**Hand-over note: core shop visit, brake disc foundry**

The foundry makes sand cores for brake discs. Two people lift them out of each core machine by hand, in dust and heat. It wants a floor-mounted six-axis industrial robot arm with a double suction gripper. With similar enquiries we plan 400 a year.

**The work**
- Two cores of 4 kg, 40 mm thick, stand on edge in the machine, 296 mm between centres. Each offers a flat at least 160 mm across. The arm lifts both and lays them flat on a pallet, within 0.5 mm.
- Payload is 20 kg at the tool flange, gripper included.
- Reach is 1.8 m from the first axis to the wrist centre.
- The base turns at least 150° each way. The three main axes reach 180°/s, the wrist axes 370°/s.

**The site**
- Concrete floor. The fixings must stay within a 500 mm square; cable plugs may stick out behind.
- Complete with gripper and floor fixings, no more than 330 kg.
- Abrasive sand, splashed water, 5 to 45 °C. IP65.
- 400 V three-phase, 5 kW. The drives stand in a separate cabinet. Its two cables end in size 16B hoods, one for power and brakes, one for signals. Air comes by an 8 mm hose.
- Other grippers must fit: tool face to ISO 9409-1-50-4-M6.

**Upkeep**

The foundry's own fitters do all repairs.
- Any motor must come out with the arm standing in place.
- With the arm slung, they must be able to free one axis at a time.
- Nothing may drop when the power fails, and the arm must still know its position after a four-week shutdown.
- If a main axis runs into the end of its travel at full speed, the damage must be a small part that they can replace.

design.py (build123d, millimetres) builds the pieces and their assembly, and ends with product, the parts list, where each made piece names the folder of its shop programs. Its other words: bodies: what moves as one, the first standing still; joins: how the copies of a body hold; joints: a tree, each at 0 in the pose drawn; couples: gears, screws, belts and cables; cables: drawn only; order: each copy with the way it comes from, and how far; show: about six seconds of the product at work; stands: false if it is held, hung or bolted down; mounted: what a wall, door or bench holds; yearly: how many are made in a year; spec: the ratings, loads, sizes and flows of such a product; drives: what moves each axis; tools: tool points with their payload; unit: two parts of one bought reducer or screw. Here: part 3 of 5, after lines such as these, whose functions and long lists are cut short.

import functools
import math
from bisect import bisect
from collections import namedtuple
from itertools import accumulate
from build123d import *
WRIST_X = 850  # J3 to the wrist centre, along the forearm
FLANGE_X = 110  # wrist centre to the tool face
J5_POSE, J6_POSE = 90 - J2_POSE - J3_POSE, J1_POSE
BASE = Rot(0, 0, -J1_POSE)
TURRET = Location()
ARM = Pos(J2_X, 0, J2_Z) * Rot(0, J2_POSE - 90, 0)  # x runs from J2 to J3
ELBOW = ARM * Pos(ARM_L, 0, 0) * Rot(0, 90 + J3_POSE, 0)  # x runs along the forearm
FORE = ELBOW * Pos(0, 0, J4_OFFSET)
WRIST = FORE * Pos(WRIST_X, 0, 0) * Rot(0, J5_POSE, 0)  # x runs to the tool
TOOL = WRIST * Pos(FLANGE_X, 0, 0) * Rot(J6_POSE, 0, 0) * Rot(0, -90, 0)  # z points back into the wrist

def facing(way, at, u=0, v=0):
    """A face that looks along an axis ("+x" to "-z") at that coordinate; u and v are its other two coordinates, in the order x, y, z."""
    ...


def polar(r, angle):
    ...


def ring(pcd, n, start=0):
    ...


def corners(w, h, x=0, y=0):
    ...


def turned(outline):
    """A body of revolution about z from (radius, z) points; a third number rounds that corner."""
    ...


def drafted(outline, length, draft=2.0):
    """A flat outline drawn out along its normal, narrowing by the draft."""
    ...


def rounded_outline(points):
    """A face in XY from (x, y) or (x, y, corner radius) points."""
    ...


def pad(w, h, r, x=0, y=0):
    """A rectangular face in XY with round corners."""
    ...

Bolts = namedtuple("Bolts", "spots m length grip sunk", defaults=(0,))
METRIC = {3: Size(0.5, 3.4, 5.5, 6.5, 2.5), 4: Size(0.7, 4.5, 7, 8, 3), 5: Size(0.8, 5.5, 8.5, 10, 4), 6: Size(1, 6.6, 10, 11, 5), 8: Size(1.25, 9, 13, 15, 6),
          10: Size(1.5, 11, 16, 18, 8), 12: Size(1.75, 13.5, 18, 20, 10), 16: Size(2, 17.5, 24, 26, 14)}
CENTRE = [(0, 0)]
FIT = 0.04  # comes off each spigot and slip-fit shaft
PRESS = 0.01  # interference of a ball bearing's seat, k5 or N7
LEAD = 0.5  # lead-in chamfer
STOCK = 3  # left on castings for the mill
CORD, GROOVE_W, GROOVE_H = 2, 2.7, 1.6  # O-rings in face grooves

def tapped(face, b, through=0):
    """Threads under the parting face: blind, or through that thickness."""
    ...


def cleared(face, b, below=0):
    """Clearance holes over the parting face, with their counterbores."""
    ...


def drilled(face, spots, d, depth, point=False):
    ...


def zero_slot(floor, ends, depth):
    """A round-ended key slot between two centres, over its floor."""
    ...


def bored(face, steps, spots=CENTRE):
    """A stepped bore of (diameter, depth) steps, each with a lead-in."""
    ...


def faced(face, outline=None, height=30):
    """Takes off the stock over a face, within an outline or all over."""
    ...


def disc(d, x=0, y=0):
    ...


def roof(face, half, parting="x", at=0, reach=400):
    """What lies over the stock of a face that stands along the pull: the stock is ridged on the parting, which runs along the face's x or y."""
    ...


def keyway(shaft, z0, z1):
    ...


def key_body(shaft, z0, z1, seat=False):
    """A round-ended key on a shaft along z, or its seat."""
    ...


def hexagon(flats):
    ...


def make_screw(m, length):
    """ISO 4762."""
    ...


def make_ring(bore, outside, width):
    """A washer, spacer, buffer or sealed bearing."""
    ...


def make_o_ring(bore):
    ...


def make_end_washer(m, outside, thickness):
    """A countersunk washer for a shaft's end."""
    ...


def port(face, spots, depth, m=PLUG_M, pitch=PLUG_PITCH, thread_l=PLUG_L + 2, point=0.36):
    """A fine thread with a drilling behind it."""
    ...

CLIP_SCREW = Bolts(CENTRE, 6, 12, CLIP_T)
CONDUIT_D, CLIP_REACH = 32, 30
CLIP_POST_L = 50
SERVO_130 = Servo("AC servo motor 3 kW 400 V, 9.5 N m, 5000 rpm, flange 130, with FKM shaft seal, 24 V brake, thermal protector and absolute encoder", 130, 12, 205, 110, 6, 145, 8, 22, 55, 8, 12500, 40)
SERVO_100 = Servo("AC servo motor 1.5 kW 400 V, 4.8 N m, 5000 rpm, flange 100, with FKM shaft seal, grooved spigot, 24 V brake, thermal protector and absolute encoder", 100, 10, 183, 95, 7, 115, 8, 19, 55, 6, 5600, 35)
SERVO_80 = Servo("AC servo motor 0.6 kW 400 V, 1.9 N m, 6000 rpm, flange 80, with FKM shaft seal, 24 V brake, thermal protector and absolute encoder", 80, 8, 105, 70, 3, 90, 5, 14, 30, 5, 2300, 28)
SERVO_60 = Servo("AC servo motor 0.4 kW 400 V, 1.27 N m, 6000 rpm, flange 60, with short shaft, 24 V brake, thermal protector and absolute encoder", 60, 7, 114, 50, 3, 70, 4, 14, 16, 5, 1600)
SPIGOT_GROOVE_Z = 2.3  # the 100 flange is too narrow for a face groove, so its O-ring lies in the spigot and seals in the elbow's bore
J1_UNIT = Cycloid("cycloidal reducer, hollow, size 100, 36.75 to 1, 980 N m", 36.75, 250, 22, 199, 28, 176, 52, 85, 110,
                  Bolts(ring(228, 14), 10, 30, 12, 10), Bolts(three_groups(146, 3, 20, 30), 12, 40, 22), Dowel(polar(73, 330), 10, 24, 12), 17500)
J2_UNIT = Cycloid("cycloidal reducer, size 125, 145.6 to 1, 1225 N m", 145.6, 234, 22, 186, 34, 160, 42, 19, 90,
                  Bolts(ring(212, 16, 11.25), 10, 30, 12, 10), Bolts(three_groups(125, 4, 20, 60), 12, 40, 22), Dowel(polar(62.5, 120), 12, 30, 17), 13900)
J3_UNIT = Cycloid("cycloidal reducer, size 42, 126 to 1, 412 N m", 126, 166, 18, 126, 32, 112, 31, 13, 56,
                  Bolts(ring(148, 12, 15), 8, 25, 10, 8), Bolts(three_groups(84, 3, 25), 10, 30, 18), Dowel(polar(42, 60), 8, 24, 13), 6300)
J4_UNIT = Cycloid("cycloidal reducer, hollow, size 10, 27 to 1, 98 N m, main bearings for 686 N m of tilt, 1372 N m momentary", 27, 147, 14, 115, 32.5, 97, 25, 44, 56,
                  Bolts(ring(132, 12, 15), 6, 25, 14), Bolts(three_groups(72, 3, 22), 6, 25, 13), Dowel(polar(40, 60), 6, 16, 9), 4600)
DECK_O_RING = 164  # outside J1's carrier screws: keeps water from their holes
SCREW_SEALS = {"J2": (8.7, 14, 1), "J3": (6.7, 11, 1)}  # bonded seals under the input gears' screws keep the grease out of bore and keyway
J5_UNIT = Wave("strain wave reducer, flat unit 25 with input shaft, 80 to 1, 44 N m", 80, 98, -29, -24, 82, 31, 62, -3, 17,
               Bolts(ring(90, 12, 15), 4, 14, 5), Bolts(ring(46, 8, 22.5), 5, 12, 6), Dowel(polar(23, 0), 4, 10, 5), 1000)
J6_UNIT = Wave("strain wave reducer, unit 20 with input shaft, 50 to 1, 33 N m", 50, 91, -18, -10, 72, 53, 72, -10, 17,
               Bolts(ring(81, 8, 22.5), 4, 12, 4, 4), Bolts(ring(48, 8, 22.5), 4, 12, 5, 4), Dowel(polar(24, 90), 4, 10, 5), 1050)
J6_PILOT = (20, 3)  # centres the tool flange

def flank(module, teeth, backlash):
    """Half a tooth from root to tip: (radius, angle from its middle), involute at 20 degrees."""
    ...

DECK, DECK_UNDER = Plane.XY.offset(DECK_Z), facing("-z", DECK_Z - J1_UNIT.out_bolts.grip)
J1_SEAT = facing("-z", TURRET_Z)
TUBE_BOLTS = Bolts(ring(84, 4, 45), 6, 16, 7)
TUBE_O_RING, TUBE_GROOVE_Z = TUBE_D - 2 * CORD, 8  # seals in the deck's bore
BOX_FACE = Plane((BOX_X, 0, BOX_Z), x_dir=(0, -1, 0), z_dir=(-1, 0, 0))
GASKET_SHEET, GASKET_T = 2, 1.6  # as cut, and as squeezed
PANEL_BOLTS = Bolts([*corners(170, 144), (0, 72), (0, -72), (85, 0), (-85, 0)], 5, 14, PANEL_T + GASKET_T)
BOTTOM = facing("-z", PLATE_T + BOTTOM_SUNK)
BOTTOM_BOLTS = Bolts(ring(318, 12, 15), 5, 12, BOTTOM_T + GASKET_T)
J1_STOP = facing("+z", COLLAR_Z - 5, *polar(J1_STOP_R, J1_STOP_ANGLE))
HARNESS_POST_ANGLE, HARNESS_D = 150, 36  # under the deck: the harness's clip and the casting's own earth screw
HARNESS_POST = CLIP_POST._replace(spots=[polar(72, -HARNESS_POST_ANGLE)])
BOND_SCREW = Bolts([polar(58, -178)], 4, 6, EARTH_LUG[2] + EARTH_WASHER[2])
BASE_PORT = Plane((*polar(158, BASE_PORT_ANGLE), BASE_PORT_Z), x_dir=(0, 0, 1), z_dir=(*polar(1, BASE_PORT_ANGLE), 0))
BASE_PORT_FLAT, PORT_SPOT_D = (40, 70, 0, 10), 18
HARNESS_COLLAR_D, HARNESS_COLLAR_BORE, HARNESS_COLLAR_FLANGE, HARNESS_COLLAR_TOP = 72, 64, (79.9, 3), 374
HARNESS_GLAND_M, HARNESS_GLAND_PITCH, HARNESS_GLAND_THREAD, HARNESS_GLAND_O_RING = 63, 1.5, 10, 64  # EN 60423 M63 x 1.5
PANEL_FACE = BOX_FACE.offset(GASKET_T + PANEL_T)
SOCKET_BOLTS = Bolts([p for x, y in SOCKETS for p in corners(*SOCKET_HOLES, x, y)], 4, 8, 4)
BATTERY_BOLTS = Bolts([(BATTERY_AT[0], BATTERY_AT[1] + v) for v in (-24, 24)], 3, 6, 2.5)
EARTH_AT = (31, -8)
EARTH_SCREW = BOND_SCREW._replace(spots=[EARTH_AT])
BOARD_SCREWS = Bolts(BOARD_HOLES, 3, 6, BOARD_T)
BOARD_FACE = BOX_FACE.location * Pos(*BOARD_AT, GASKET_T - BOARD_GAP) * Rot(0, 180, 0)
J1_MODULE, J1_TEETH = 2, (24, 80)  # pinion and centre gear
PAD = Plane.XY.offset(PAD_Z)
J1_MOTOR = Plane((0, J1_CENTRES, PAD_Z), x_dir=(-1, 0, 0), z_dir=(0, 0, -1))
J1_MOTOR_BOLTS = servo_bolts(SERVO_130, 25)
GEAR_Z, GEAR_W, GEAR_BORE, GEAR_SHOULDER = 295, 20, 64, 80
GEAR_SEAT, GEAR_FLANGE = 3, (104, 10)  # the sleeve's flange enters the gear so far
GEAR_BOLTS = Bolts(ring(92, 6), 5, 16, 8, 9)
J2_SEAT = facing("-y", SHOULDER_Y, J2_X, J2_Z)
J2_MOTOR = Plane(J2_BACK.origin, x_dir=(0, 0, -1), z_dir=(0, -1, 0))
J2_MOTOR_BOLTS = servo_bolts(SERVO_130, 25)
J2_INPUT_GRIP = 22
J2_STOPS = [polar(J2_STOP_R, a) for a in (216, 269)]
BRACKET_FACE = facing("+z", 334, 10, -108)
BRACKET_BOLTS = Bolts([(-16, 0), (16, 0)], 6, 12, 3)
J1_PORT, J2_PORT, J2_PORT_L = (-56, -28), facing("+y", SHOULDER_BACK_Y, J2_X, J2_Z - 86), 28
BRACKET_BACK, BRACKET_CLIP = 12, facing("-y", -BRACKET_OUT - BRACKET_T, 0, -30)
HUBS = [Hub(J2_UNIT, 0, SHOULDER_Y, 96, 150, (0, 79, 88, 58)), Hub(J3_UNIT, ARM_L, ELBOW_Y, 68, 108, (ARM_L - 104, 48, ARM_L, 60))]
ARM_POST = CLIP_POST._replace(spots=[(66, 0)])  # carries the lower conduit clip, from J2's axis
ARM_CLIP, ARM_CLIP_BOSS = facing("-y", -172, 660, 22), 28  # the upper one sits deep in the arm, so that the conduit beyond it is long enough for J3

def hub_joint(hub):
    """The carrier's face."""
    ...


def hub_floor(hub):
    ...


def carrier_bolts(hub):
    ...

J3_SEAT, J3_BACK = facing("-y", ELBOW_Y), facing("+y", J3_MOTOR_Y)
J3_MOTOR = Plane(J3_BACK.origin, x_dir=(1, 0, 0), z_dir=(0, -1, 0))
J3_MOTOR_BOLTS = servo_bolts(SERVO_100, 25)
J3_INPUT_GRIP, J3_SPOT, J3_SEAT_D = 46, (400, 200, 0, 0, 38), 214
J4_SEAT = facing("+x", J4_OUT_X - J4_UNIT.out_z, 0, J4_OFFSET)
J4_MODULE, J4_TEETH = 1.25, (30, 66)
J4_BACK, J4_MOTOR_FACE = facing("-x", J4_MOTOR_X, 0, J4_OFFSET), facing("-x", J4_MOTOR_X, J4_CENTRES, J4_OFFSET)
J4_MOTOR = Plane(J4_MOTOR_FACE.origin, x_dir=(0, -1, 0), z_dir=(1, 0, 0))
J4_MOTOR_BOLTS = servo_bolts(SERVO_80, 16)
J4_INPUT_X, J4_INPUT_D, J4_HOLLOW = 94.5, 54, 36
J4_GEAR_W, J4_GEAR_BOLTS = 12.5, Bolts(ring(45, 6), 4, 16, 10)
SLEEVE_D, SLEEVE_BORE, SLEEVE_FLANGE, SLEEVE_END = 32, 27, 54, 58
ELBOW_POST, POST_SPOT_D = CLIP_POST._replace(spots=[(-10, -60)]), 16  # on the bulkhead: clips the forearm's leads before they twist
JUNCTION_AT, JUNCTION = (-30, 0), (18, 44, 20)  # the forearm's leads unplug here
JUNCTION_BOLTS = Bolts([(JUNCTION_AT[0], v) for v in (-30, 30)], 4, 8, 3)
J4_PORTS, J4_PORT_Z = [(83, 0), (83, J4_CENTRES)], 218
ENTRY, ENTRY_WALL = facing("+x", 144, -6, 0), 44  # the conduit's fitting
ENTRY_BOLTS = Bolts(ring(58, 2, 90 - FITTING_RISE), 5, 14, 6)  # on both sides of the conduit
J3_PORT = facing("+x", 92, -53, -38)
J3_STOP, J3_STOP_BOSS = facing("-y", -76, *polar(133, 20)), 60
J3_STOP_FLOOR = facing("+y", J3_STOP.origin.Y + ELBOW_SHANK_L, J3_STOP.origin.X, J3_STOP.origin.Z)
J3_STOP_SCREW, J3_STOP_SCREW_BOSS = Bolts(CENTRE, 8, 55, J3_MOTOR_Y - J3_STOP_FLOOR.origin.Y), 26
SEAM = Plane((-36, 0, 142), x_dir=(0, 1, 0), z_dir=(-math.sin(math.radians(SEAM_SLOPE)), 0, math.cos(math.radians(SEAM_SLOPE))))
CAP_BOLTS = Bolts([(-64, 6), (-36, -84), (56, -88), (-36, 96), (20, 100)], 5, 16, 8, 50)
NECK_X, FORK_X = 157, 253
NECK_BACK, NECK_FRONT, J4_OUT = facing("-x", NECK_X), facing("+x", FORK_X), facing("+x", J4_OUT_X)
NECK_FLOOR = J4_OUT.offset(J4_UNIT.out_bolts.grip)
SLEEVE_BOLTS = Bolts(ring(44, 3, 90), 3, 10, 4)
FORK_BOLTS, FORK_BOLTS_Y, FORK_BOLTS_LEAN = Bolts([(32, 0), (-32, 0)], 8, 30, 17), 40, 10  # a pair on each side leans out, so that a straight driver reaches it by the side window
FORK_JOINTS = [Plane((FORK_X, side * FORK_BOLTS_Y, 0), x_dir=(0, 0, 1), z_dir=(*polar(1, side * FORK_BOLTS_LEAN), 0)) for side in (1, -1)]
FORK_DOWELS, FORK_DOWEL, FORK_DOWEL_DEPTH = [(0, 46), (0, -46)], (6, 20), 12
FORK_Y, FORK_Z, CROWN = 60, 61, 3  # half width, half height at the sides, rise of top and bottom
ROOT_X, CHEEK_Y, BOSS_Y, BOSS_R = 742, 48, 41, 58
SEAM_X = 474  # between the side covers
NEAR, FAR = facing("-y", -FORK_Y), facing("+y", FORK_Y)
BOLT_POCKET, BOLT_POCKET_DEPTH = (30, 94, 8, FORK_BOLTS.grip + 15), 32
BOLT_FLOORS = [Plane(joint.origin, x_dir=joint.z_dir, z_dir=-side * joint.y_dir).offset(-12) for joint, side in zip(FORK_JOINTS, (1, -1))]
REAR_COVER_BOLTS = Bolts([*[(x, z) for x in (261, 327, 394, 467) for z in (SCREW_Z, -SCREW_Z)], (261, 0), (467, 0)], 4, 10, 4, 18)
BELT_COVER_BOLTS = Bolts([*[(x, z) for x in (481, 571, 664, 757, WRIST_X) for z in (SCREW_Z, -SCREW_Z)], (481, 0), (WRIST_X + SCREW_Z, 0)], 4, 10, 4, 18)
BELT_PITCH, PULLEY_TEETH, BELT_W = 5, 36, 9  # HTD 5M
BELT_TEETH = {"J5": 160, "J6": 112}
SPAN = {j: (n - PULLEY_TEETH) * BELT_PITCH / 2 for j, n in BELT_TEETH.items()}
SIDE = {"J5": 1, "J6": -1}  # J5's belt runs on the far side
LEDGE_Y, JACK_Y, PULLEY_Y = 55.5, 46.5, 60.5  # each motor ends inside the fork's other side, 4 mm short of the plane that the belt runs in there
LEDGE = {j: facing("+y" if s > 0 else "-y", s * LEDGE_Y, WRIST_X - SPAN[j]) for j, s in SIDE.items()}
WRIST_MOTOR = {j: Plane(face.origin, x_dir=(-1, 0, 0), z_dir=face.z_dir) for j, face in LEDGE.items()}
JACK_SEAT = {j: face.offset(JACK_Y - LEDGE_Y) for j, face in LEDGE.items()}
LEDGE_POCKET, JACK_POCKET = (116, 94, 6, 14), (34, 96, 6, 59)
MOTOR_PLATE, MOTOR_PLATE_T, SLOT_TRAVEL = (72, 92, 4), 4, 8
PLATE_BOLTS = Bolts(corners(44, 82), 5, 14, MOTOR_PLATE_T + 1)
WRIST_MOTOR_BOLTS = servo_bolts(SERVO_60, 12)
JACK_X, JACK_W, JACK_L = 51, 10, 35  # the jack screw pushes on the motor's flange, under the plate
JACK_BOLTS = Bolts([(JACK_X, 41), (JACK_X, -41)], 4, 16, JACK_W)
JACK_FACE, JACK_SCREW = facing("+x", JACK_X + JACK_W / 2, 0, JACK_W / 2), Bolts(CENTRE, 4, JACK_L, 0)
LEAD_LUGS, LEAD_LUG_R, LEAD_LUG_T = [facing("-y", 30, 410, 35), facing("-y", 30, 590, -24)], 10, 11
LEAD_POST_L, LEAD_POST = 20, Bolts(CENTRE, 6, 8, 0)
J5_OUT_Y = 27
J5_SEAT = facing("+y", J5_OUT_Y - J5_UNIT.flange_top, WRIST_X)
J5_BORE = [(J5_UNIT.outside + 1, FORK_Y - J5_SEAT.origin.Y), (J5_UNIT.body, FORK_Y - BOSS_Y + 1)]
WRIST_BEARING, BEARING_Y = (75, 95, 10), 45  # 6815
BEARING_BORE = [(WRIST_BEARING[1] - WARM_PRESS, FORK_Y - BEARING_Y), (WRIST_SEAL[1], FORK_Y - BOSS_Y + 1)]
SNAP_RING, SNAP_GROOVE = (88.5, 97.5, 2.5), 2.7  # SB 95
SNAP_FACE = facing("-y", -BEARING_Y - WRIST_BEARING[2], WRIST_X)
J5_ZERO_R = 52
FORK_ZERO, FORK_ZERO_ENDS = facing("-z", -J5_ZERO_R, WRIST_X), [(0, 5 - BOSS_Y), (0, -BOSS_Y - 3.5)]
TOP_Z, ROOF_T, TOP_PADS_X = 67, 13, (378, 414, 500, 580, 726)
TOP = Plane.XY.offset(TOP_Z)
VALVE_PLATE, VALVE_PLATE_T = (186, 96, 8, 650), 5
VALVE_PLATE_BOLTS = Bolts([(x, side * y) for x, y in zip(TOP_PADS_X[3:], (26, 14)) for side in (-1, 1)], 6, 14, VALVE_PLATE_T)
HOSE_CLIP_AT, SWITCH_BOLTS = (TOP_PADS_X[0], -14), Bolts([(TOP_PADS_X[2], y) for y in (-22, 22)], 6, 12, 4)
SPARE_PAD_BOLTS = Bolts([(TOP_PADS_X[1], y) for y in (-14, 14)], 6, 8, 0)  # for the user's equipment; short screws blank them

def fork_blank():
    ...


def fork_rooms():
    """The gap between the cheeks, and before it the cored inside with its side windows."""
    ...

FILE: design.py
def make_fork():
    with BuildPart() as fork:
        add(fork_blank())
        add(fork_rooms(), mode=Mode.SUBTRACT)
        faced(facing("-x", FORK_X))
        for joint, floor in zip(FORK_JOINTS, BOLT_FLOORS):
            cleared(joint, FORK_BOLTS, below=2)
            faced(floor, pad(*BOLT_POCKET), BOLT_POCKET_DEPTH)
        drilled(facing("-x", FORK_X), FORK_DOWELS, FORK_DOWEL[0], FORK_DOWEL_DEPTH, point=True)
        for side, joint in ((FAR, "J5"), (NEAR, "J6")):
            faced(side)
            tapped(side, REAR_COVER_BOLTS)
            tapped(side, BELT_COVER_BOLTS)
            faced(LEDGE[joint], pad(*LEDGE_POCKET))
            tapped(LEDGE[joint], PLATE_BOLTS)
            faced(JACK_SEAT[joint], pad(*JACK_POCKET))
            tapped(JACK_SEAT[joint], JACK_BOLTS)
        for lug in LEAD_LUGS:
            faced(lug, disc(POST_SPOT_D), 10)
            tapped(lug, LEAD_POST, through=LEAD_LUG_T)
        bored(FAR, J5_BORE, [(WRIST_X, 0)])
        tapped(J5_SEAT, J5_UNIT.case_bolts, through=J5_SEAT.origin.Y - BOSS_Y)
        bored(NEAR, BEARING_BORE, [(WRIST_X, 0)])
        faced(SNAP_FACE, disc(SNAP_RING[1]), SNAP_GROOVE)
        add(zero_slot(FORK_ZERO, FORK_ZERO_ENDS, 10), mode=Mode.SUBTRACT)
        faced(TOP)
        for bolts in (VALVE_PLATE_BOLTS, SWITCH_BOLTS, SPARE_PAD_BOLTS, CLIP_SCREW._replace(spots=[HOSE_CLIP_AT])):
            tapped(TOP, bolts, through=ROOF_T)
    return fork.part


COVER_H, COVER_FLAT, COVER_EDGE, COVER_WALL, COVER_RIM = 21, 32, 5, 3.5, 47.5


def cover_body(outline, x0, x1, nose):
    """A section of (half width, height) points drawn along the forearm, with drafted ends or a round nose."""
    low, high = outline[0][1], outline[-1][1]
    lean = (high - low) * math.tan(math.radians(2))
    with BuildPart() as solid:
        extrude(facing("+x", x0) * rounded_outline([(*p, 0) for p in [*outline, *[(-v, h) for v, h in outline[::-1]]]]), amount=x1 - x0, dir=(1, 0, 0))
        ends = [[(x0, low, 0), (x0 + lean, high, 0), (x0, high, 0)]] + ([] if nose else [[(x1, low, 0), (x1, high, 0), (x1 - lean, high, 0)]])
        for wedge in ends:
            extrude(facing("-y", 100) * rounded_outline(wedge), amount=200, dir=(0, -1, 0), mode=Mode.SUBTRACT)
        if nose:
            revolve(facing("-x", x1) * rounded_outline([(0, -low, 0), *[(-v, -h, 0) for v, h in outline], (0, -high, 0)]), Axis((x1, 0, 0), (0, 0, 1)), 180)
    return solid.part


@functools.cache
def side_cover_blank(nose):
    """The outside as cast, and the cored inside."""
    x0, x1, bolts = (SEAM_X + 0.3, WRIST_X, BELT_COVER_BOLTS) if nose else (FORK_X + 0.5, SEAM_X - 0.3, REAR_COVER_BOLTS)
    with BuildPart() as hollow:
        add(cover_body([(COVER_RIM, -3), (COVER_RIM - 0.5, 8.4), (COVER_FLAT - 1, COVER_H - COVER_WALL)], x0 + 4, x1 - 4 * (not nose), nose))
        for x, z in bolts.spots:
            if z == 0 and x < WRIST_X:
                add(drafted(facing("-z", COVER_H) * pad(20, 16, 7, x + (3 if x == 467 else -3)), COVER_H + 4, 2), mode=Mode.SUBTRACT)
    return cover_body([(FORK_Z + 0.1, -2), (FORK_Z - 0.2, COVER_EDGE), (COVER_FLAT, COVER_H)], x0, x1, nose), hollow.part


def side_cover(nose, bolts):
    with BuildPart() as cover:
        add(side_cover_blank(nose)[0])
        add(side_cover_blank(nose)[1], mode=Mode.SUBTRACT)
        faced(facing("-z", 0))
        cleared(Plane.XY, bolts)
    return cover.part


def make_rear_cover():
    return side_cover(False, REAR_COVER_BOLTS)


def make_belt_cover():
    return side_cover(True, BELT_COVER_BOLTS)


def make_motor_plate():
    """Slides in its slots to tension the belt."""
    top = Plane.XY.offset(MOTOR_PLATE_T)
    with BuildPart() as plate:
        extrude(pad(*MOTOR_PLATE), amount=MOTOR_PLATE_T)
        bored(facing("-z", 0), [(SERVO_60.pilot, MOTOR_PLATE_T)])
        tapped(top, WRIST_MOTOR_BOLTS, through=MOTOR_PLATE_T)
        with BuildSketch():
            with Locations(*PLATE_BOLTS.spots):
                SlotCenterToCenter(SLOT_TRAVEL, METRIC[5].clear)
        extrude(amount=MOTOR_PLATE_T, mode=Mode.SUBTRACT)
    return plate.part


def make_jack_block():
    with BuildPart() as block:
        extrude(pad(JACK_W, MOTOR_PLATE[1], 0, JACK_X), amount=JACK_W)
        cleared(Plane.XY, JACK_BOLTS)
        tapped(JACK_FACE, JACK_SCREW, through=JACK_W)
    return block.part


PULLEY_R = PULLEY_TEETH * BELT_PITCH / (2 * math.pi)
PITCH_LINE, GROOVE_DEPTH, GROOVE_R, GROOVE_FLARE, TIP_R = 0.57, 2.16, 1.55, 6, 0.48  # the groove of ISO 13050 H5M
BELT_TOOTH = [(-1.92, 0), (-1.61, 0.13), (-1.47, 0.45), (0, 2.06), (1.47, 0.45), (1.61, 0.13), (1.92, 0)]  # three arcs: root, crown, root
PULLEY_FLANGE, PULLEY_FLANGE_T, PULLEY_W, PULLEY_BORE = 62, 1.5, 12, 14
PULLEY_HUB = PULLEY_Y - LEDGE_Y - SERVO_60.pilot_h - 1
BELT_Z = PULLEY_Y - LEDGE_Y + (PULLEY_FLANGE_T + PULLEY_W) / 2
PULLEY_DISC = (5, PULLEY_FLANGE, 3.5)
GROOVE_ANGLES = [(k + 0.5) * 360 / PULLEY_TEETH for k in range(PULLEY_TEETH)]


def pulley_outline(hub):
    bore, rim, tip = PULLEY_BORE / 2, PULLEY_FLANGE / 2, PULLEY_R - PITCH_LINE
    return [(bore + LEAD, -hub), *([(13, -hub), (13, 0)] if hub else []), (rim, 0), (rim, PULLEY_FLANGE_T), (tip, PULLEY_FLANGE_T), (tip, PULLEY_W), (bore, PULLEY_W), (bore, LEAD - hub)]


def groove_flank():
    """Half a groove on +x, from the rim inward: the tip's round from its start by its middle to its end, and the end of the flank."""
    tip, along, across = PULLEY_R - PITCH_LINE, Vector(polar(1, GROOVE_FLARE)), Vector(polar(1, 90 + GROOVE_FLARE))
    root = Vector(tip - GROOVE_DEPTH + GROOVE_R, 0) + across * GROOVE_R
    beside = root + across * TIP_R
    centre = beside + along * (math.sqrt((tip - TIP_R) ** 2 - beside.dot(across) ** 2) - beside.dot(along))
    return [tuple(p)[:2] for p in (centre.normalized() * tip, centre + (centre.normalized() - across).normalized() * TIP_R, centre - across * TIP_R, root)]


def pulley(hub):
    left = groove_flank()
    right, floor = [(x, -y) for x, y in left], PULLEY_R - PITCH_LINE - GROOVE_DEPTH
    with BuildPart() as wheel:
        add(turned(pulley_outline(hub)))
        with BuildSketch(Plane.XY.offset(PULLEY_FLANGE_T), mode=Mode.PRIVATE) as groove:
            with BuildLine():
                for side in (left, right):
                    ThreePointArc(*side[:3])
                    Line(*side[2:])
                ThreePointArc(left[3], (floor, 0), right[3])
                Polyline(left[0], (PULLEY_R + 1, 0), right[0])
            make_face()
        with PolarLocations(0, PULLEY_TEETH, GROOVE_ANGLES[0]):
            add(Solid.extrude(groove.sketch.face(), (0, 0, PULLEY_W)), mode=Mode.SUBTRACT)
        keyway(PULLEY_BORE, -hub, PULLEY_W)
    return wheel.part


def make_motor_pulley():
    return pulley(PULLEY_HUB)


def make_driven_pulley():
    return pulley(0)


def make_pulley_disc():
    """Clamps a pulley on its shaft and is its outer flange."""
    return make_end_washer(*PULLEY_DISC)


def make_belt(joint):
    """Round the motor's pulley at the origin and the driven one on +x."""
    span, half_turn = SPAN[joint], math.pi * PULLEY_R

    def on_loop(s, h):
        back, s = divmod(s, span + half_turn)
        turn = max(s - span, 0) / PULLEY_R
        x, y = min(s, span) + (PULLEY_R + h) * math.sin(turn), (PULLEY_R + h) * math.cos(turn)
        return (span - x, -y) if back else (x, y)

    teeth = [[on_loop((k + 0.5) * BELT_PITCH + u, -PITCH_LINE - deep) for u, deep in BELT_TOOTH] for k in range(BELT_TEETH[joint])]
    inside = [edge for tooth, following in zip(teeth, teeth[1:] + teeth[:1])
              for edge in (*(Edge.make_three_point_arc(*tooth[k:k + 3]) for k in (0, 2, 4)), Edge.make_line(tooth[-1], following[0]))]
    with BuildPart() as belt:
        with BuildSketch():
            with Locations((span / 2, 0)):
                SlotCenterToCenter(span, 2 * (PULLEY_R + 1.17))
        extrude(amount=BELT_W / 2, both=True)
        extrude(Face(Wire(inside)), amount=BELT_W, both=True, mode=Mode.SUBTRACT)
    return belt.part


# ================================================================ wrist
BARREL_R, BARREL_Y, NOSE_R = 56, 39, 45.5
J6_OUT_X = 101
J6_FACE = facing("+x", J6_OUT_X)
J6_SEAT = J6_FACE.offset(J6_UNIT.flange_low)
J6_BORE = [(J6_UNIT.body, J6_UNIT.length + J6_UNIT.flange_low + 1), (40, 64)]
BARREL_FAR, BARREL_NEAR, J5_JOINT = facing("+y", BARREL_Y), facing("-y", -BARREL_Y), facing("-y", J5_OUT_Y)
BARREL_SPOT = 2 * FORK_Z + 2
J5_SOCKET = [(J5_UNIT.body + 3, BARREL_Y - J5_OUT_Y - 2), (J5_UNIT.output, BARREL_Y - J5_OUT_Y)]
GEAR_ROOM = [(56, BARREL_Y + J5_OUT_Y - J5_UNIT.out_bolts.grip)]
SEAT_BOLTS = Bolts(ring(65, 6, 30), 4, 20, 13, 5)
SHAFT_BEARING, SHAFT_BEARINGS_Z, SEAT_L = (15, 28, 7), (-13, 11), 18  # 6902
MITRE_MODULE, MITRE_TEETH, MITRE_BORE, MITRE_FRONT, MITRE_BACK, MITRE_FACE = 1.5, 20, 10, 11, 24, 6
MITRE_WASHER, MITRE_SHIM = (4, 13, 2.6), (MITRE_BORE, 16, 0.5)  # a shim behind each gear is chosen to set the mesh
MITRE_SHOULDER = MITRE_BACK + MITRE_SHIM[2]
WAVE_WASHER = (23, 27.6, 0.3, 1.4)  # both outer rings slide in the seat, and this preloads them with 40 N
WAVE_FREE, WAVE_BITE = 2.6, 0.2  # its free height, and how far it is drawn into the ring that it presses
SHAFT_SEAL, SHAFT_SEAL_Z = (18, 24, 4), 0  # keeps the gears' grease from the belt
WRIST_UNDER, WRIST_PORTS, WRIST_PORT_L = facing("-z", -J5_ZERO_R), [(0, -10), (0, 18)], 30  # fill and vent the gear room
J6_ZERO, J6_ZERO_ENDS = facing("+y", NOSE_R - 3.5), [(J6_SEAT.origin.X - 10, 0), (J6_SEAT.origin.X + 4, 0)]
WRIST_ZERO_ENDS = [(0, 8 - BARREL_Y), (0, -BARREL_Y - 4)]
SHAFT_ENDS = (MITRE_FRONT + 1, PULLEY_Y + PULLEY_W - 1)
SHAFT_KEYS = {MITRE_BORE: (SHAFT_ENDS[0] + 1, MITRE_BACK - 1), PULLEY_BORE: (PULLEY_Y, SHAFT_ENDS[1] - 1)}
SHAFT_SCREWS = (Bolts(CENTRE, 4, 10, MITRE_WASHER[2] + 1), Bolts(CENTRE, 5, 12, PULLEY_DISC[2] + 1))
SPACER = (SHAFT_BEARING[0] + 0.1, 19, PULLEY_Y - BARREL_Y - SEAT_L)
BEARING_SPACER = (SPACER[0], SHAFT_SEAL[0], SHAFT_BEARINGS_Z[1] - SHAFT_BEARINGS_Z[0] - SHAFT_BEARING[2])
FLANGE_D, FLANGE_BORE, FLANGE_T = 63, (31.5, 5), FLANGE_X - J6_OUT_X  # ISO 9409-1-50-4-M6
FLANGE_ZERO_ENDS = [(0, 1 - FLANGE_D / 2), (0, -4 - FLANGE_D / 2)]
TOOL_BOLTS, TOOL_DOWEL_AT, TOOL_DOWEL = Bolts(ring(50, 4, 45), 6, 16, 8), [(25, 0)], (6, 12)


@functools.cache
def wrist_blank():
    with BuildPart() as blank:
        add(facing("+y", 0).location * turned([(0, -NOSE_R), (BARREL_R - 1, -NOSE_R), (BARREL_R, 0), (BARREL_R - 1, NOSE_R), (0, NOSE_R)]))
        add([roof(BARREL_FAR, 40), roof(BARREL_NEAR, 40)], mode=Mode.SUBTRACT)
        end = J6_SEAT.origin.X + 2 * STOCK
        add(facing("+x", 0).location * turned([(0, 20), (BARREL_Y, 20), (NOSE_R, 50, 30), (NOSE_R, end), (0, end)]))
        add(roof(J6_SEAT, 40), mode=Mode.SUBTRACT)
    return blank.part


@functools.cache
def wrist_room():
    with BuildPart() as room:
        add(facing("-y", 0).location * turned([(0, -15), (24, -15), (25, BARREL_Y + 8), (0, BARREL_Y + 8)]))
        add(facing("+x", 0).location * turned([(0, 0), (14, 0), (16, 51), (32, 51), (33, J6_SEAT.origin.X + 8), (0, J6_SEAT.origin.X + 8)]))
    return room.part


def make_wrist_body():
    with BuildPart() as wrist:
        add(wrist_blank())
        add(wrist_room(), mode=Mode.SUBTRACT)
        for face in (BARREL_FAR, BARREL_NEAR):
            faced(face, disc(BARREL_SPOT), 10)
        bored(BARREL_FAR, J5_SOCKET)
        bored(BARREL_NEAR, GEAR_ROOM)
        cleared(J5_JOINT, J5_UNIT.out_bolts)
        drilled(J5_JOINT.offset(J5_UNIT.out_bolts.grip), [J5_UNIT.dowel.spot], J5_UNIT.dowel.d, J5_UNIT.out_bolts.grip)
        tapped(BARREL_NEAR, SEAT_BOLTS)
        faced(J6_SEAT)
        bored(J6_SEAT, J6_BORE)
        tapped(J6_SEAT, J6_UNIT.case_bolts)
        drilled(WRIST_UNDER.offset(10), WRIST_PORTS, PORT_SPOT_D, 10)
        port(WRIST_UNDER, WRIST_PORTS, WRIST_PORT_L)
        add([zero_slot(WRIST_UNDER, WRIST_ZERO_ENDS, 10), zero_slot(J6_ZERO, J6_ZERO_ENDS, 10)], mode=Mode.SUBTRACT)
    return wrist.part


def bearing_seat_outline():
    low, width, race, seal = SHAFT_BEARINGS_Z[0], SHAFT_BEARING[2], (SHAFT_BEARING[1] + FIT / 2) / 2, SHAFT_SEAL[1] / 2
    spigot, journal, shoulder = (GEAR_ROOM[0][0] - FIT) / 2, (WRIST_BEARING[0] - FIT / 2) / 2, BEARING_Y + WRIST_BEARING[2] - BARREL_Y + 0.5
    spring = SHAFT_BEARINGS_Z[1] - WAVE_WASHER[3]
    return [(race + LEAD, low), (18, low), (18, -4), (spigot - LEAD, -4), (spigot, LEAD - 4), (spigot, 0), (journal - LEAD, 0), (journal, LEAD), (journal, shoulder), (journal + 2.5, shoulder),
            (journal + 2.5, SEAT_L), (race + LEAD, SEAT_L), (race, SEAT_L - LEAD), (race, spring), (seal + 0.3, spring), (seal, spring - LEAD), (seal, SHAFT_SEAL_Z), (seal - 1, SHAFT_SEAL_Z),
            (seal - 1, low + width), (race, low + width), (race, low + LEAD)]


def make_bearing_seat():
    """J5's second journal, which floats in its bearing; the cross shaft runs in it."""
    with BuildPart() as seat:
        add(turned(bearing_seat_outline()))
        cleared(Plane.XY, SEAT_BOLTS)
    return seat.part


def cross_shaft_outline():
    (z0, z1), a, b, c = SHAFT_ENDS, (MITRE_BORE - FIT) / 2, (SHAFT_BEARING[0] + PRESS) / 2, (PULLEY_BORE - FIT) / 2
    collar, step = BARREL_Y + SHAFT_BEARINGS_Z[0], PULLEY_Y - 1
    return [(0, z0), (a - LEAD, z0), (a, z0 + LEAD), (a, MITRE_SHOULDER), (9, MITRE_SHOULDER), (9, collar), (b, collar), (b, step - LEAD), (c, step), (c, z1 - LEAD), (c - LEAD, z1), (0, z1)]


def make_cross_shaft():
    """On the J5 line, measured from the wrist centre: mitre gear inside, pulley outside."""
    with BuildPart() as shaft:
        add(turned(cross_shaft_outline()))
        for d, span in SHAFT_KEYS.items():
            add(key_body(d, *span, seat=True), mode=Mode.SUBTRACT)
        tapped(facing("-z", SHAFT_ENDS[0]), SHAFT_SCREWS[0])
        tapped(facing("+z", SHAFT_ENDS[1]), SHAFT_SCREWS[1])
    return shaft.part


def make_shaft_spacer():
    return make_ring(*SPACER)


def make_bearing_spacer():
    """Takes the pulley screw's pull from one inner ring to the other, past the balls; the lip seal runs on it."""
    return make_ring(*BEARING_SPACER)


def make_mitre_gear():
    """Straight bevel teeth whose cones meet at the origin."""
    pitch, c = MITRE_MODULE * MITRE_TEETH / 2, math.sqrt(0.5)
    cone, tall, small = pitch / c, MITRE_MODULE * c, 1 - MITRE_FACE * c / pitch
    side = [(r - cone, t / c) for r, t in flank(MITRE_MODULE, MITRE_TEETH / c, 0.2)]
    side += [(side[-1][0] + 0.5, side[-1][1] - 0.5)]
    half = 180 / MITRE_TEETH
    gap = [Vector(*polar(pitch + h * c, half + way * (half - t)), pitch - h * c) for way, points in ((-1, side[::-1]), (1, side)) for h, t in points]
    with BuildPart() as gear:
        add(turned([(MITRE_BORE / 2, MITRE_FRONT), (small * (pitch - tall), MITRE_FRONT), (small * (pitch + tall), small * (pitch - tall)), (pitch + tall, pitch - tall), (11, 2 * pitch - 11), (11, MITRE_BACK),
                    (MITRE_BORE / 2, MITRE_BACK)]))
        flat = [p * (cone / p.dot(Vector(*polar(c, half), c))) for p in gap]
        with PolarLocations(0, MITRE_TEETH):
            add(Solid.make_loft([Wire.make_polygon([p * f for p in flat]) for f in (0.55, 1.15)], ruled=True), mode=Mode.SUBTRACT)
        keyway(MITRE_BORE, 0, MITRE_BACK)
    return gear.part


def tool_flange_outline():
    r, pilot, bore, floor = (FLANGE_D - FIT) / 2, (J6_PILOT[0] - FIT) / 2, FLANGE_BORE[0] / 2, FLANGE_T - FLANGE_BORE[1]
    return [(7, -2.5), (pilot - LEAD, -2.5), (pilot, LEAD - 2.5), (pilot, 0), (r, 0), (r, FLANGE_T - LEAD), (r - LEAD, FLANGE_T), (bore + LEAD, FLANGE_T), (bore, FLANGE_T - LEAD), (bore, floor), (7, floor)]


def make_tool_flange():
    face = Plane.XY.offset(FLANGE_T)
    with BuildPart() as flange:
        add(turned(tool_flange_outline()))
        cleared(Plane.XY, J6_UNIT.out_bolts)
        tapped(face, TOOL_BOLTS, through=FLANGE_T)
        drilled(face, TOOL_DOWEL_AT, TOOL_DOWEL[0], FLANGE_T)
        drilled(face, [J6_UNIT.dowel.spot], J6_UNIT.dowel.d, FLANGE_T)
        add(zero_slot(Plane.XY, FLANGE_ZERO_ENDS, FLANGE_T), mode=Mode.SUBTRACT)
    return flange.part


# ================================================================ gripper, in the tool's frame
POST_L, POST_D, POST_FOOT, POST_DISC = 70, 32, 78, 8
TOOL_FACE, CHANNEL_TOP = facing("-z", 0), facing("-z", -POST_L)
CHANNEL_W, CHANNEL_H, CHANNEL_Y, CHANNEL_T, CHANNEL_R = 132, 40, (-66, 230), 4, 4
POST_BOLTS, POST_DOWELS = Bolts(ring(62, 4), 6, 12, CHANNEL_T), ring(64, 2, 22.5)
CUP_PLATE_FACE, CUP_PLATE_T = facing("+x", CHANNEL_W / 2), 6
CUP_PLATE = [(54, -POST_L - CHANNEL_H, 4), (266, -POST_L - CHANNEL_H, 20), (440, -46, 6), (384, -2, 4), (325, -29, 20), (254, 3, 10), (219, 67, 4), (138, 75, 4), (63, -16, 10)]
CUP_PLATE_BOLTS, CUP_PLATE_NUT = Bolts([(78, -96), (196, -96)], 8, 20, CUP_PLATE_T), (8, 13, 6.8)
SPARE_HOLE_AT, SPARE_HOLE = (238, -12), 18
CUPS, CUP_X, CUP_D, CUP_H = [(92, -31), (388, -31)], 205, 140, 36
STEM_M, STEM_BACK = 16, 60


def gripper_post_outline():
    pilot, top, foot, r = (FLANGE_BORE[0] - FIT) / 2, FLANGE_D / 2, POST_FOOT / 2, POST_D / 2
    return [(0, -POST_L), (foot, -POST_L), (foot, POST_DISC - POST_L), (r, POST_DISC - POST_L), (r, -POST_DISC), (top, -POST_DISC), (top, 0), (pilot, 0), (pilot, 4 - LEAD), (pilot - LEAD, 4), (0, 4)]


def make_gripper_post():
    with BuildPart() as post:
        add(turned(gripper_post_outline()))
        cleared(TOOL_FACE, TOOL_BOLTS)
        drilled(CHANNEL_TOP, TOOL_BOLTS.spots, METRIC[6].cbore, POST_DISC)  # lets the flange screws through
        tapped(CHANNEL_TOP, POST_BOLTS, through=POST_DISC)
        drilled(Plane.XY, TOOL_DOWEL_AT, TOOL_DOWEL[0], POST_DISC)
        drilled(CHANNEL_TOP, POST_DOWELS, TOOL_DOWEL[0], POST_DISC)
    return post.part


def make_gripper_channel():
    w, t, top, low = CHANNEL_W / 2, CHANNEL_T, -POST_L, -POST_L - CHANNEL_H
    side = [(w, top, CHANNEL_R + t), (-w, top, CHANNEL_R + t), (-w, low, 0), (t - w, low, 0), (t - w, top - t, CHANNEL_R), (w - t, top - t, CHANNEL_R), (w - t, low, 0), (w, low, 0)]
    with BuildPart() as channel:
        extrude(facing("-y", CHANNEL_Y[1]) * rounded_outline(side), amount=CHANNEL_Y[1] - CHANNEL_Y[0])
        cleared(CHANNEL_TOP, POST_BOLTS)
        drilled(CHANNEL_TOP.offset(CHANNEL_T), POST_DOWELS, TOOL_DOWEL[0], CHANNEL_T)
        drilled(CUP_PLATE_FACE, CUP_PLATE_BOLTS.spots, METRIC[CUP_PLATE_BOLTS.m].clear, CHANNEL_T)
    return channel.part


def make_cup_plate():
    front = Plane.XY.offset(CUP_PLATE_T)
    with BuildPart() as plate:
        extrude(rounded_outline(CUP_PLATE), amount=CUP_PLATE_T)
        cleared(Plane.XY, CUP_PLATE_BOLTS)
        drilled(front, CUPS, STEM_M + 0.5, CUP_PLATE_T)
        drilled(front, [SPARE_HOLE_AT], SPARE_HOLE, CUP_PLATE_T)
    return plate.part


STEM_L = CUP_X - CUP_H - CHANNEL_W / 2


def make_cup_stem():
    """A rigid, hollow holder: its thread passes the plate from z = 0."""
    with BuildPart() as stem:
        add(turned([(3, -STEM_BACK), (6, -STEM_BACK), (6, -16), (STEM_M / 2, -16), (STEM_M / 2, CUP_PLATE_T), (5.5, CUP_PLATE_T), (5.5, STEM_L - 10), (3, STEM_L - 10)]))
        for z, height in ((CUP_PLATE_T, 8), (STEM_L - 12, 12)):
            extrude(Plane.XY.offset(z) * hexagon(22), amount=height)
        Hole(3)
        drilled(Plane.XY.offset(STEM_L), CENTRE, CUP_THREAD[0], 11)
    return stem.part


CUP_THREAD = (13.16, 1.337)  # G1/4


def make_suction_cup():
    r = CUP_D / 2
    with BuildPart() as cup:
        with BuildSketch(Plane.XZ):
            with BuildLine():
                Polyline((3, 12), (3, -9.5), (CUP_THREAD[0] / 2, -9.5), (CUP_THREAD[0] / 2, 0), (26, 0), (30, 5))
                ThreePointArc((30, 5), (r - 17, 16), (r, CUP_H - 1))
                Line((r, CUP_H - 1), (r - 1.5, CUP_H))
                ThreePointArc((r - 1.5, CUP_H), (r - 20, 20), (28, 12))
                Line((28, 12), (3, 12))
            make_face()
        revolve(axis=Axis.Z)
    return cup.part


# ---------------------------------------------------------------- valves on the forearm
VALVE_TOP = TOP.offset(VALVE_PLATE_T)
VALVES_AT, EJECTORS_AT = (630, 0), [(692, -34), (692, 34)]
VALVE_BOLTS = Bolts([(VALVES_AT[0] + x, y) for x, y in corners(54, 80)], 4, 20, 15)
SWITCH_PORTS_Y = (-4, 4)
EJECTOR, EJECTOR_HOLES, SILENCER = (50, 20, 2), [(-7, 0), (19, 0)], (11, 19, 48)  # the silencer: across, its height, its reach
EJECTOR_BOLTS = Bolts([(x + dx, y) for x, y in EJECTORS_AT for dx, _ in EJECTOR_HOLES], 4, 30, 25)
# No port lies in the faces that block and ejectors turn to each other. The manifold's look up; an ejector's supply port goes right across, with an elbow inside and a plug outside
PORT_THREAD, PORT_DEPTH, STUD_L = (9.73, 0.907), 8, 6  # G1/8
SUPPLY_PORTS, VACUUM_PORTS = ([facing("+z", VALVE_BOLTS.grip, x, y) for y in (-36, 36)] for x in (10, -12))
EJECTOR_SIDES = [Plane((-17, side * EJECTOR[1] / 2, 12), x_dir=(0, 0, 1), z_dir=(0, side, 0)) for side in (1, -1)]
EJECTOR_TOP = facing("+z", EJECTOR_BOLTS.grip, 6)
SUPPLY_FITTING, VACUUM_FITTING = (6, 13, 19), (8, 14, 21)  # tube, across flats, height
PUSH_ELBOW = (14, 21)  # height and reach of its mouth


def make_valve_plate():
    with BuildPart() as plate:
        extrude(pad(*VALVE_PLATE), amount=VALVE_PLATE_T)
        cleared(Plane.XY, VALVE_PLATE_BOLTS)
        for bolts in (VALVE_BOLTS, EJECTOR_BOLTS):
            tapped(Plane.XY.offset(VALVE_PLATE_T), bolts, through=VALVE_PLATE_T)
    return plate.part


def make_valve_block():
    """A valve for each ejector, on their manifold: it switches the air to it, and the vacuum comes back through its non-return valve and filter."""
    with BuildPart() as block:
        extrude(pad(66, 90, 2), amount=VALVE_BOLTS.grip)
        for y in (-15, 15):
            extrude(Plane.XY.offset(VALVE_BOLTS.grip) * pad(66, 24, 2, 0, y), amount=36)
            for z in (22, 36):  # coils: suck, and blow off
                extrude(Plane.XY.offset(z) * pad(26, 22, 3, -44, y), amount=13)
            extrude(Plane.XY.offset(51) * disc(15, 10, y), amount=22)  # elbow union
            extrude(facing("+x", 10, y, 66) * disc(13), amount=22)
        cleared(Plane.XY, VALVE_BOLTS._replace(spots=corners(54, 80)))
        for face in SUPPLY_PORTS + VACUUM_PORTS:
            drilled(face, CENTRE, PORT_THREAD[0], PORT_DEPTH)
    return block.part


def make_ejector():
    with BuildPart() as ejector:
        extrude(pad(*EJECTOR), amount=EJECTOR_BOLTS.grip)
        extrude(facing("+x", 0, 0, SILENCER[1]) * disc(SILENCER[0]), amount=SILENCER[2])
        cleared(Plane.XY, EJECTOR_BOLTS._replace(spots=EJECTOR_HOLES))
        for face in (*EJECTOR_SIDES, EJECTOR_TOP):
            drilled(face, CENTRE, PORT_THREAD[0], PORT_DEPTH)
    return ejector.part


def tube_socket(tube, flats, length):
    """A push-in fitting's body with its release collar."""
    r, collar = flats / 2 - 0.6, tube / 2 + 2
    return turned([(0, 0), (r, 0), (r, length - 2.5), (collar - 1, length - 2.5), (collar - 1, length - 1), (collar, length - 1), (collar, length), (0, length)])


def make_push_fitting(tube, flats, height):
    with BuildPart() as fitting:
        extrude(hexagon(flats), amount=5)
        extrude(disc(PORT_THREAD[0]), amount=-STUD_L)
        add(tube_socket(tube, flats, height))
        Hole(tube / 2)
    return fitting.part


def make_push_elbow():
    """It swivels on its thread; the tube goes in from +x."""
    (tube, flats, _), (height, reach) = SUPPLY_FITTING, PUSH_ELBOW
    with BuildPart() as elbow:
        extrude(hexagon(flats), amount=5)
        extrude(disc(PORT_THREAD[0]), amount=-STUD_L)
        add(turned([(0, 0), (6.4, 0), (6.4, height + 6.4, 2), (0, height + 6.4)]))
        add(facing("+x", 0, 0, height).location * tube_socket(tube, flats, reach))
        drilled(facing("+x", reach, 0, height), CENTRE, tube, reach)
        drilled(facing("-z", -STUD_L), CENTRE, tube - 1, STUD_L + height)
    return elbow.part


def make_port_plug():
    with BuildPart() as plug:
        add(turned([(0, -STUD_L), (PORT_THREAD[0] / 2, -STUD_L), (PORT_THREAD[0] / 2, 0), (7, 0), (7, 3), (0, 3)]))
        extrude(Plane.XY.offset(-2) * hexagon(5), amount=5, mode=Mode.SUBTRACT)
    return plug.part


def make_vacuum_switch():
    """Two channels, one for each cup."""
    with BuildPart() as switch:
        extrude(pad(22, 60, 5), amount=SWITCH_BOLTS.grip)
        add(turned([(0, 0), (11, 0), (11, 22), (7, 26), (7, 36), (11, 38), (11, 60), (8, 64), (0, 64)]))
        for y in SWITCH_PORTS_Y:
            extrude(Plane.XY.offset(62) * disc(7, 0, y), amount=10)
        cleared(Plane.XY, SWITCH_BOLTS._replace(spots=[(0, -22), (0, 22)]))
    return switch.part


# ================================================================ where everything sits
def on(frame, face, z=0):
    return frame * face.location * Pos(0, 0, z)


def spread(place, spots, z=0):
    return [place * Pos(x, y, z) for x, y in spots]


J1_REDUCER, J2_REDUCER, J3_REDUCER = on(TURRET, J1_SEAT), on(TURRET, J2_SEAT), on(ELBOW, J3_SEAT)
J2_CARRIER, J3_CARRIER = (on(ARM, hub_joint(hub), -hub.unit.out_z) for hub in HUBS)
J4_REDUCER, J5_CASE, J5_OUTPUT = on(FORE, J4_OUT, -J4_UNIT.out_z), FORE * Pos(WRIST_X, 0, 0) * J5_JOINT.location, on(WRIST, J5_JOINT)
J6_CASE, J6_OUTPUT = on(WRIST, J6_FACE), TOOL * Pos(0, 0, FLANGE_T) * Rot(180, 0, 0)

MOTORS = {"J1": (SERVO_130, on(TURRET, J1_MOTOR)), "J2": (SERVO_130, on(TURRET, J2_MOTOR)), "J3": (SERVO_100, on(ELBOW, J3_MOTOR)), "J4": (SERVO_80, on(ELBOW, J4_MOTOR)),
          "J5": (SERVO_60, on(FORE, WRIST_MOTOR["J5"])), "J6": (SERVO_60, on(FORE, WRIST_MOTOR["J6"]))}
MESH = {"J1": 180 / J1_TEETH[0], "J4": 180 / J4_TEETH[0]}  # a gap faces the gear's tooth
ROTOR = {j: place * Rot(0, 0, MESH.get(j, 0)) for j, (_, place) in MOTORS.items()}
CENTRE_GEAR, J4_GEAR = Pos(0, 0, GEAR_Z), on(FORE, facing("-x", J4_INPUT_X))
CROSS_SHAFT = on(FORE, facing("-y", 0, WRIST_X))
J6_PHASE = Rot(0, 0, 180 / MITRE_TEETH - J5_POSE % (360 / MITRE_TEETH))
J6_MITRE = on(WRIST, facing("+x", 0)) * J6_PHASE
MOTOR_PULLEYS = [ROTOR[j] * Pos(0, 0, PULLEY_Y - LEDGE_Y) for j in SIDE]
DRIVEN_PULLEYS = [on(FORE, facing("+y", PULLEY_Y, WRIST_X)), CROSS_SHAFT * Pos(0, 0, PULLEY_Y)]
LEDGES = [on(FORE, LEDGE[j]) for j in SIDE]
JACK_SEATS = [on(FORE, JACK_SEAT[j]) for j in SIDE]
JACKS = [seat * facing("+x", SERVO_60.flange / 2 + JACK_L, 0, JACK_W / 2).location for seat in JACK_SEATS]
SIDES = [on(FORE, FAR), on(FORE, NEAR)]
SEAT = on(WRIST, BARREL_NEAR)
PANEL_AT = on(BASE, PANEL_FACE)
EARTHS = [on(BASE, BOX_FACE, GASKET_T) * Pos(*EARTH_AT, 0) * Rot(0, 180, 0) * Rot(0, 0, -90), on(BASE, DECK_UNDER) * Pos(*BOND_SCREW.spots[0], 0) * Rot(0, 0, 180)]
BRACKET, HARNESS_GLAND = on(TURRET, BRACKET_FACE), TURRET * Pos(0, 0, HARNESS_COLLAR_TOP)
CLIP_POSTS = [on(ARM, hub_floor(HUBS[0])) * Pos(*ARM_POST.spots[0], 0), on(BASE, DECK_UNDER) * Pos(*HARNESS_POST.spots[0], 0), on(ELBOW, J4_BACK) * Pos(*ELBOW_POST.spots[0], 0)]
LEAD_POSTS = [on(FORE, lug) for lug in LEAD_LUGS]
LEAD_CLIPS = [CLIP_POSTS[2] * Pos(0, 0, CLIP_POST_L) * Rot(0, 0, -20), *[post * Pos(0, 0, LEAD_POST_L) * Rot(0, 0, 180) for post in LEAD_POSTS]]
CLIPS = [on(BRACKET, BRACKET_CLIP), CLIP_POSTS[0] * Pos(0, 0, CLIP_POST_L), on(ARM, ARM_CLIP) * Rot(0, 0, 180)]
HOSE_CLIP, HARNESS_CLIP = on(FORE, TOP) * Pos(*HOSE_CLIP_AT, 0), CLIP_POSTS[1] * Pos(0, 0, CLIP_POST_L) * Rot(0, 0, 270 - HARNESS_POST_ANGLE)
BASE_BUFFER, BUFFERS, ELBOW_STOP = on(BASE, J1_STOP), spread(J2_REDUCER, J2_STOPS), on(ELBOW, J3_STOP)
PLUGS = [on(BASE, BASE_PORT), on(TURRET, PAD) * Pos(*J1_PORT, 0), on(TURRET, J2_PORT), *[on(ARM, hub_floor(hub)) for hub in HUBS], on(ELBOW, J3_PORT), *spread(ELBOW, J4_PORTS, J4_PORT_Z),
         *spread(on(WRIST, WRIST_UNDER), WRIST_PORTS)]
OUTPUTS = {"J1": (J1_UNIT, J1_REDUCER * Pos(0, 0, J1_UNIT.out_z)), "J2": (J2_UNIT, J2_CARRIER * Pos(0, 0, J2_UNIT.out_z)), "J3": (J3_UNIT, J3_CARRIER * Pos(0, 0, J3_UNIT.out_z)),
           "J4": (J4_UNIT, on(FORE, J4_OUT)), "J5": (J5_UNIT, J5_OUTPUT), "J6": (J6_UNIT, J6_OUTPUT)}
CARRIER_PLATES = [[on(ARM, hub_floor(hub)) * Rot(0, 0, 120 * k) for k in range(3)] for hub in HUBS]
WRIST_CONNECTOR = on(ELBOW, J4_BACK) * Pos(*JUNCTION_AT, 0)
CUP_PLATE_AT = on(TOOL, CUP_PLATE_FACE)
STEMS = spread(CUP_PLATE_AT, CUPS)
VALVE_BLOCK, *EJECTORS = spread(on(FORE, VALVE_TOP), [VALVES_AT, *EJECTORS_AT])
SUPPLY_FITTINGS = [on(VALVE_BLOCK, face) for face in SUPPLY_PORTS]
VACUUM_FITTINGS = [on(VALVE_BLOCK, face) for face in VACUUM_PORTS] + [on(ejector, EJECTOR_TOP) for ejector in EJECTORS]
SUPPLY_ELBOWS, PORT_PLUGS = ([on(ejector, face) for ejector, face in zip(EJECTORS, sides)] for sides in (EJECTOR_SIDES, EJECTOR_SIDES[::-1]))
J1_WASHER, J4_WASHER = (8, 32, 5), (5, 22, 3.5)
HOSE_D, AIR_D, VACUUM_D = 12, 8, (12, 10)
TIE_APART, HOSE_TIE_APART = (CONDUIT_D + AIR_D) / 2, sum(VACUUM_D) / 2


def tie_place(frame, at, heading, toward):
    """On a conduit that runs along heading, with the hose toward that side."""
    along, side = Vector(heading).normalized(), Vector(toward)
    return frame * Plane(at, x_dir=side - along * along.dot(side), z_dir=along).location


TIES = [("turret", tie_place(TURRET, (-114, -90, 474), (-2, -8, -6), (-3, -1, 3))), ("turret", tie_place(TURRET, (-101, -141, 412), (3, -5, -8), (-4, -2, -1))),
        ("turret", tie_place(TURRET, (102, -212, 320), (7, -8, -2), (-2, -2, 5))), ("lower arm", tie_place(ARM, (10, -218, 10), (5, 7, 5), (0, -1, 3))),
        ("elbow", tie_place(ELBOW, (138, -304, -4), (9, -2, 3), (0, -3, -1))), ("elbow", tie_place(ELBOW, (203, -84, 45), (-4, 8, -4), (3, 1, -1))),
        ("turret", tie_place(TURRET, (-16, -6, 444), (-3, -1, 8), (2, -1, 0)))]  # the last one shuts the conduit's mouth
HOSE_TIE = tie_place(TOOL, (50, 130, 56), (-1, 6, -8), (0, 4, 3))


def motor_screws(joint, bolts):
    return bolts, [MOTORS[joint][1] * Rot(180, 0, 0)]


# name: the joint, and its parting faces with z toward the heads
SCREWS = {
    "Carrier screw J1": (J1_UNIT.out_bolts, [OUTPUTS["J1"][1]]),
    "Case screw J1": (J1_UNIT.case_bolts, [J1_REDUCER]),
    "Centre gear screw": (GEAR_BOLTS, [CENTRE_GEAR * Pos(0, 0, GEAR_SEAT)]),
    "Tube screw": (TUBE_BOLTS, [on(BASE, DECK_UNDER)]),
    "Connector plate screw": (PANEL_BOLTS, [on(BASE, BOX_FACE)]),
    "Connector screw": (SOCKET_BOLTS, [PANEL_AT]),
    "Battery box screw": (BATTERY_BOLTS, [PANEL_AT]),
    "Earth screw": (EARTH_SCREW._replace(spots=CENTRE), EARTHS),
    "Bottom cover screw": (BOTTOM_BOLTS, [on(BASE, BOTTOM)]),
    "Board screw": (BOARD_SCREWS, [BASE * BOARD_FACE]),
    "Motor screw J1": motor_screws("J1", J1_MOTOR_BOLTS),
    "Bracket screw": (BRACKET_BOLTS, [BRACKET]),
    "Case screw J2": (J2_UNIT.case_bolts, [J2_REDUCER]),
    "Motor screw J2": motor_screws("J2", J2_MOTOR_BOLTS),
    "Input screw J2": (Bolts(CENTRE, SERVO_130.end_m, 40, J2_INPUT_GRIP + SCREW_SEALS["J2"][2]), [ROTOR["J2"] * Pos(0, 0, SERVO_130.shaft_l)]),
    "Carrier screw J2": (carrier_bolts(HUBS[0]), [OUTPUTS["J2"][1]]),
    "Carrier screw J3": (carrier_bolts(HUBS[1]), [OUTPUTS["J3"][1]]),
    "Case screw J3": (J3_UNIT.case_bolts, [J3_REDUCER]),
    "Motor screw J3": motor_screws("J3", J3_MOTOR_BOLTS),
    "Input screw J3": (Bolts(CENTRE, SERVO_100.end_m, 60, J3_INPUT_GRIP + SCREW_SEALS["J3"][2]), [ROTOR["J3"] * Pos(0, 0, SERVO_100.shaft_l)]),
    "Case screw J4": (J4_UNIT.case_bolts, [on(ELBOW, J4_SEAT)]),
    "Gear screw J4": (J4_GEAR_BOLTS, [J4_GEAR]),
    "Motor screw J4": motor_screws("J4", J4_MOTOR_BOLTS),
    "Wrist connector screw": (JUNCTION_BOLTS, [on(ELBOW, J4_BACK)]),
    "Elbow cover screw": (CAP_BOLTS, [on(ELBOW, SEAM)]),
    "Fitting screw": (ENTRY_BOLTS, [on(ELBOW, ENTRY)]),
    "Stop screw": (J3_STOP_SCREW, [on(ELBOW, J3_STOP_FLOOR)]),
    "Neck screw": (J4_UNIT.out_bolts, [OUTPUTS["J4"][1]]),
    "Sleeve screw": (SLEEVE_BOLTS, [on(FORE, NECK_FLOOR)]),
    "Fork screw": (FORK_BOLTS, [on(FORE, joint) for joint in FORK_JOINTS]),
    "Case screw J5": (J5_UNIT.case_bolts, [on(FORE, J5_SEAT)]),
    "Wrist screw": (J5_UNIT.out_bolts, [J5_OUTPUT]),
    "Case screw J6": (J6_UNIT.case_bolts, [on(WRIST, J6_SEAT)]),
    "Bearing seat screw": (SEAT_BOLTS, [SEAT]),
    "Wrist motor screw": (WRIST_MOTOR_BOLTS, [MOTORS[j][1] * Rot(180, 0, 0) for j in SIDE]),
    "Motor plate screw": (PLATE_BOLTS, LEDGES),
    "Jack block screw": (JACK_BOLTS, JACK_SEATS),
    "Rear cover screw": (REAR_COVER_BOLTS, SIDES),
    "Belt cover screw": (BELT_COVER_BOLTS, SIDES),
    "Flange screw": (J6_UNIT.out_bolts, [J6_OUTPUT]),
    "Tool screw": (TOOL_BOLTS, [on(TOOL, TOOL_FACE)]),
    "Channel screw": (POST_BOLTS, [on(TOOL, CHANNEL_TOP)]),
    "Cup plate screw": (CUP_PLATE_BOLTS, [CUP_PLATE_AT]),
    "Valve plate screw": (VALVE_PLATE_BOLTS, [on(FORE, TOP)]),
    "Valve screw": (VALVE_BOLTS, [on(FORE, VALVE_TOP)]),
    "Ejector screw": (EJECTOR_BOLTS, [on(FORE, VALVE_TOP)]),
    "Switch screw": (SWITCH_BOLTS, [on(FORE, TOP)]),
    "Blanking screw": (SPARE_PAD_BOLTS, [on(FORE, TOP)]),
    "Clip screw": (CLIP_SCREW, [*CLIPS, HOSE_CLIP, HARNESS_CLIP, *LEAD_CLIPS]),
}
# name: the bore of the O-ring, and the face that it is squeezed against, with z into its groove
O_RINGS = {
    "O-ring case J1": (J1_UNIT.body + 2, [J1_REDUCER]), "O-ring carrier J1": (J1_UNIT.o_ring, [J1_REDUCER * Pos(0, 0, J1_UNIT.out_z) * Rot(180, 0, 0)]),
    "O-ring case J2": (J2_UNIT.body + 2, [J2_REDUCER]), "O-ring carrier J2": (J2_UNIT.o_ring, [J2_CARRIER * Pos(0, 0, J2_UNIT.out_z) * Rot(180, 0, 0)]),
    "O-ring case J3": (J3_UNIT.body + 2, [J3_REDUCER]), "O-ring carrier J3": (J3_UNIT.o_ring, [J3_CARRIER * Pos(0, 0, J3_UNIT.out_z) * Rot(180, 0, 0)]),
    "O-ring case J4": (J4_UNIT.body + 2, [J4_REDUCER]), "O-ring output J4": (J4_UNIT.o_ring, [OUTPUTS["J4"][1] * Rot(180, 0, 0)]),
    "O-ring sleeve": (SLEEVE_D, [on(FORE, NECK_FLOOR) * Rot(180, 0, 0)]), "O-ring tube": (TUBE_O_RING, [BASE * Pos(0, 0, DECK_UNDER.origin.Z + TUBE_GROOVE_Z + (GROOVE_W - GROOVE_H) / 2)]),
    **{f"O-ring motor {s.flange}": (s.pilot + 1, [place * Rot(180, 0, 0) for t, place in MOTORS.values() if t is s]) for s in (SERVO_130, SERVO_80)},
    "O-ring motor 100": (SERVO_100.pilot - 2 * CORD, [MOTORS["J3"][1] * Pos(0, 0, SPIGOT_GROOVE_Z + (GROOVE_W + GROOVE_H) / 2) * Rot(180, 0, 0)]),
    "O-ring deck": (DECK_O_RING, [OUTPUTS["J1"][1] * Rot(180, 0, 0)]), "O-ring gland": (HARNESS_GLAND_O_RING, [HARNESS_GLAND]),
}


def screws(name):
    b, faces = SCREWS[name]
    return [place * make_screw(b.m, b.length) for face in faces for place in spread(face, b.spots, b.grip)]


def o_rings(name):
    bore, faces = O_RINGS[name]
    return [face * Pos(0, 0, GROOVE_H / 2) * make_o_ring(bore) for face in faces]


def placed(places, piece):
    return [place * piece for place in places]
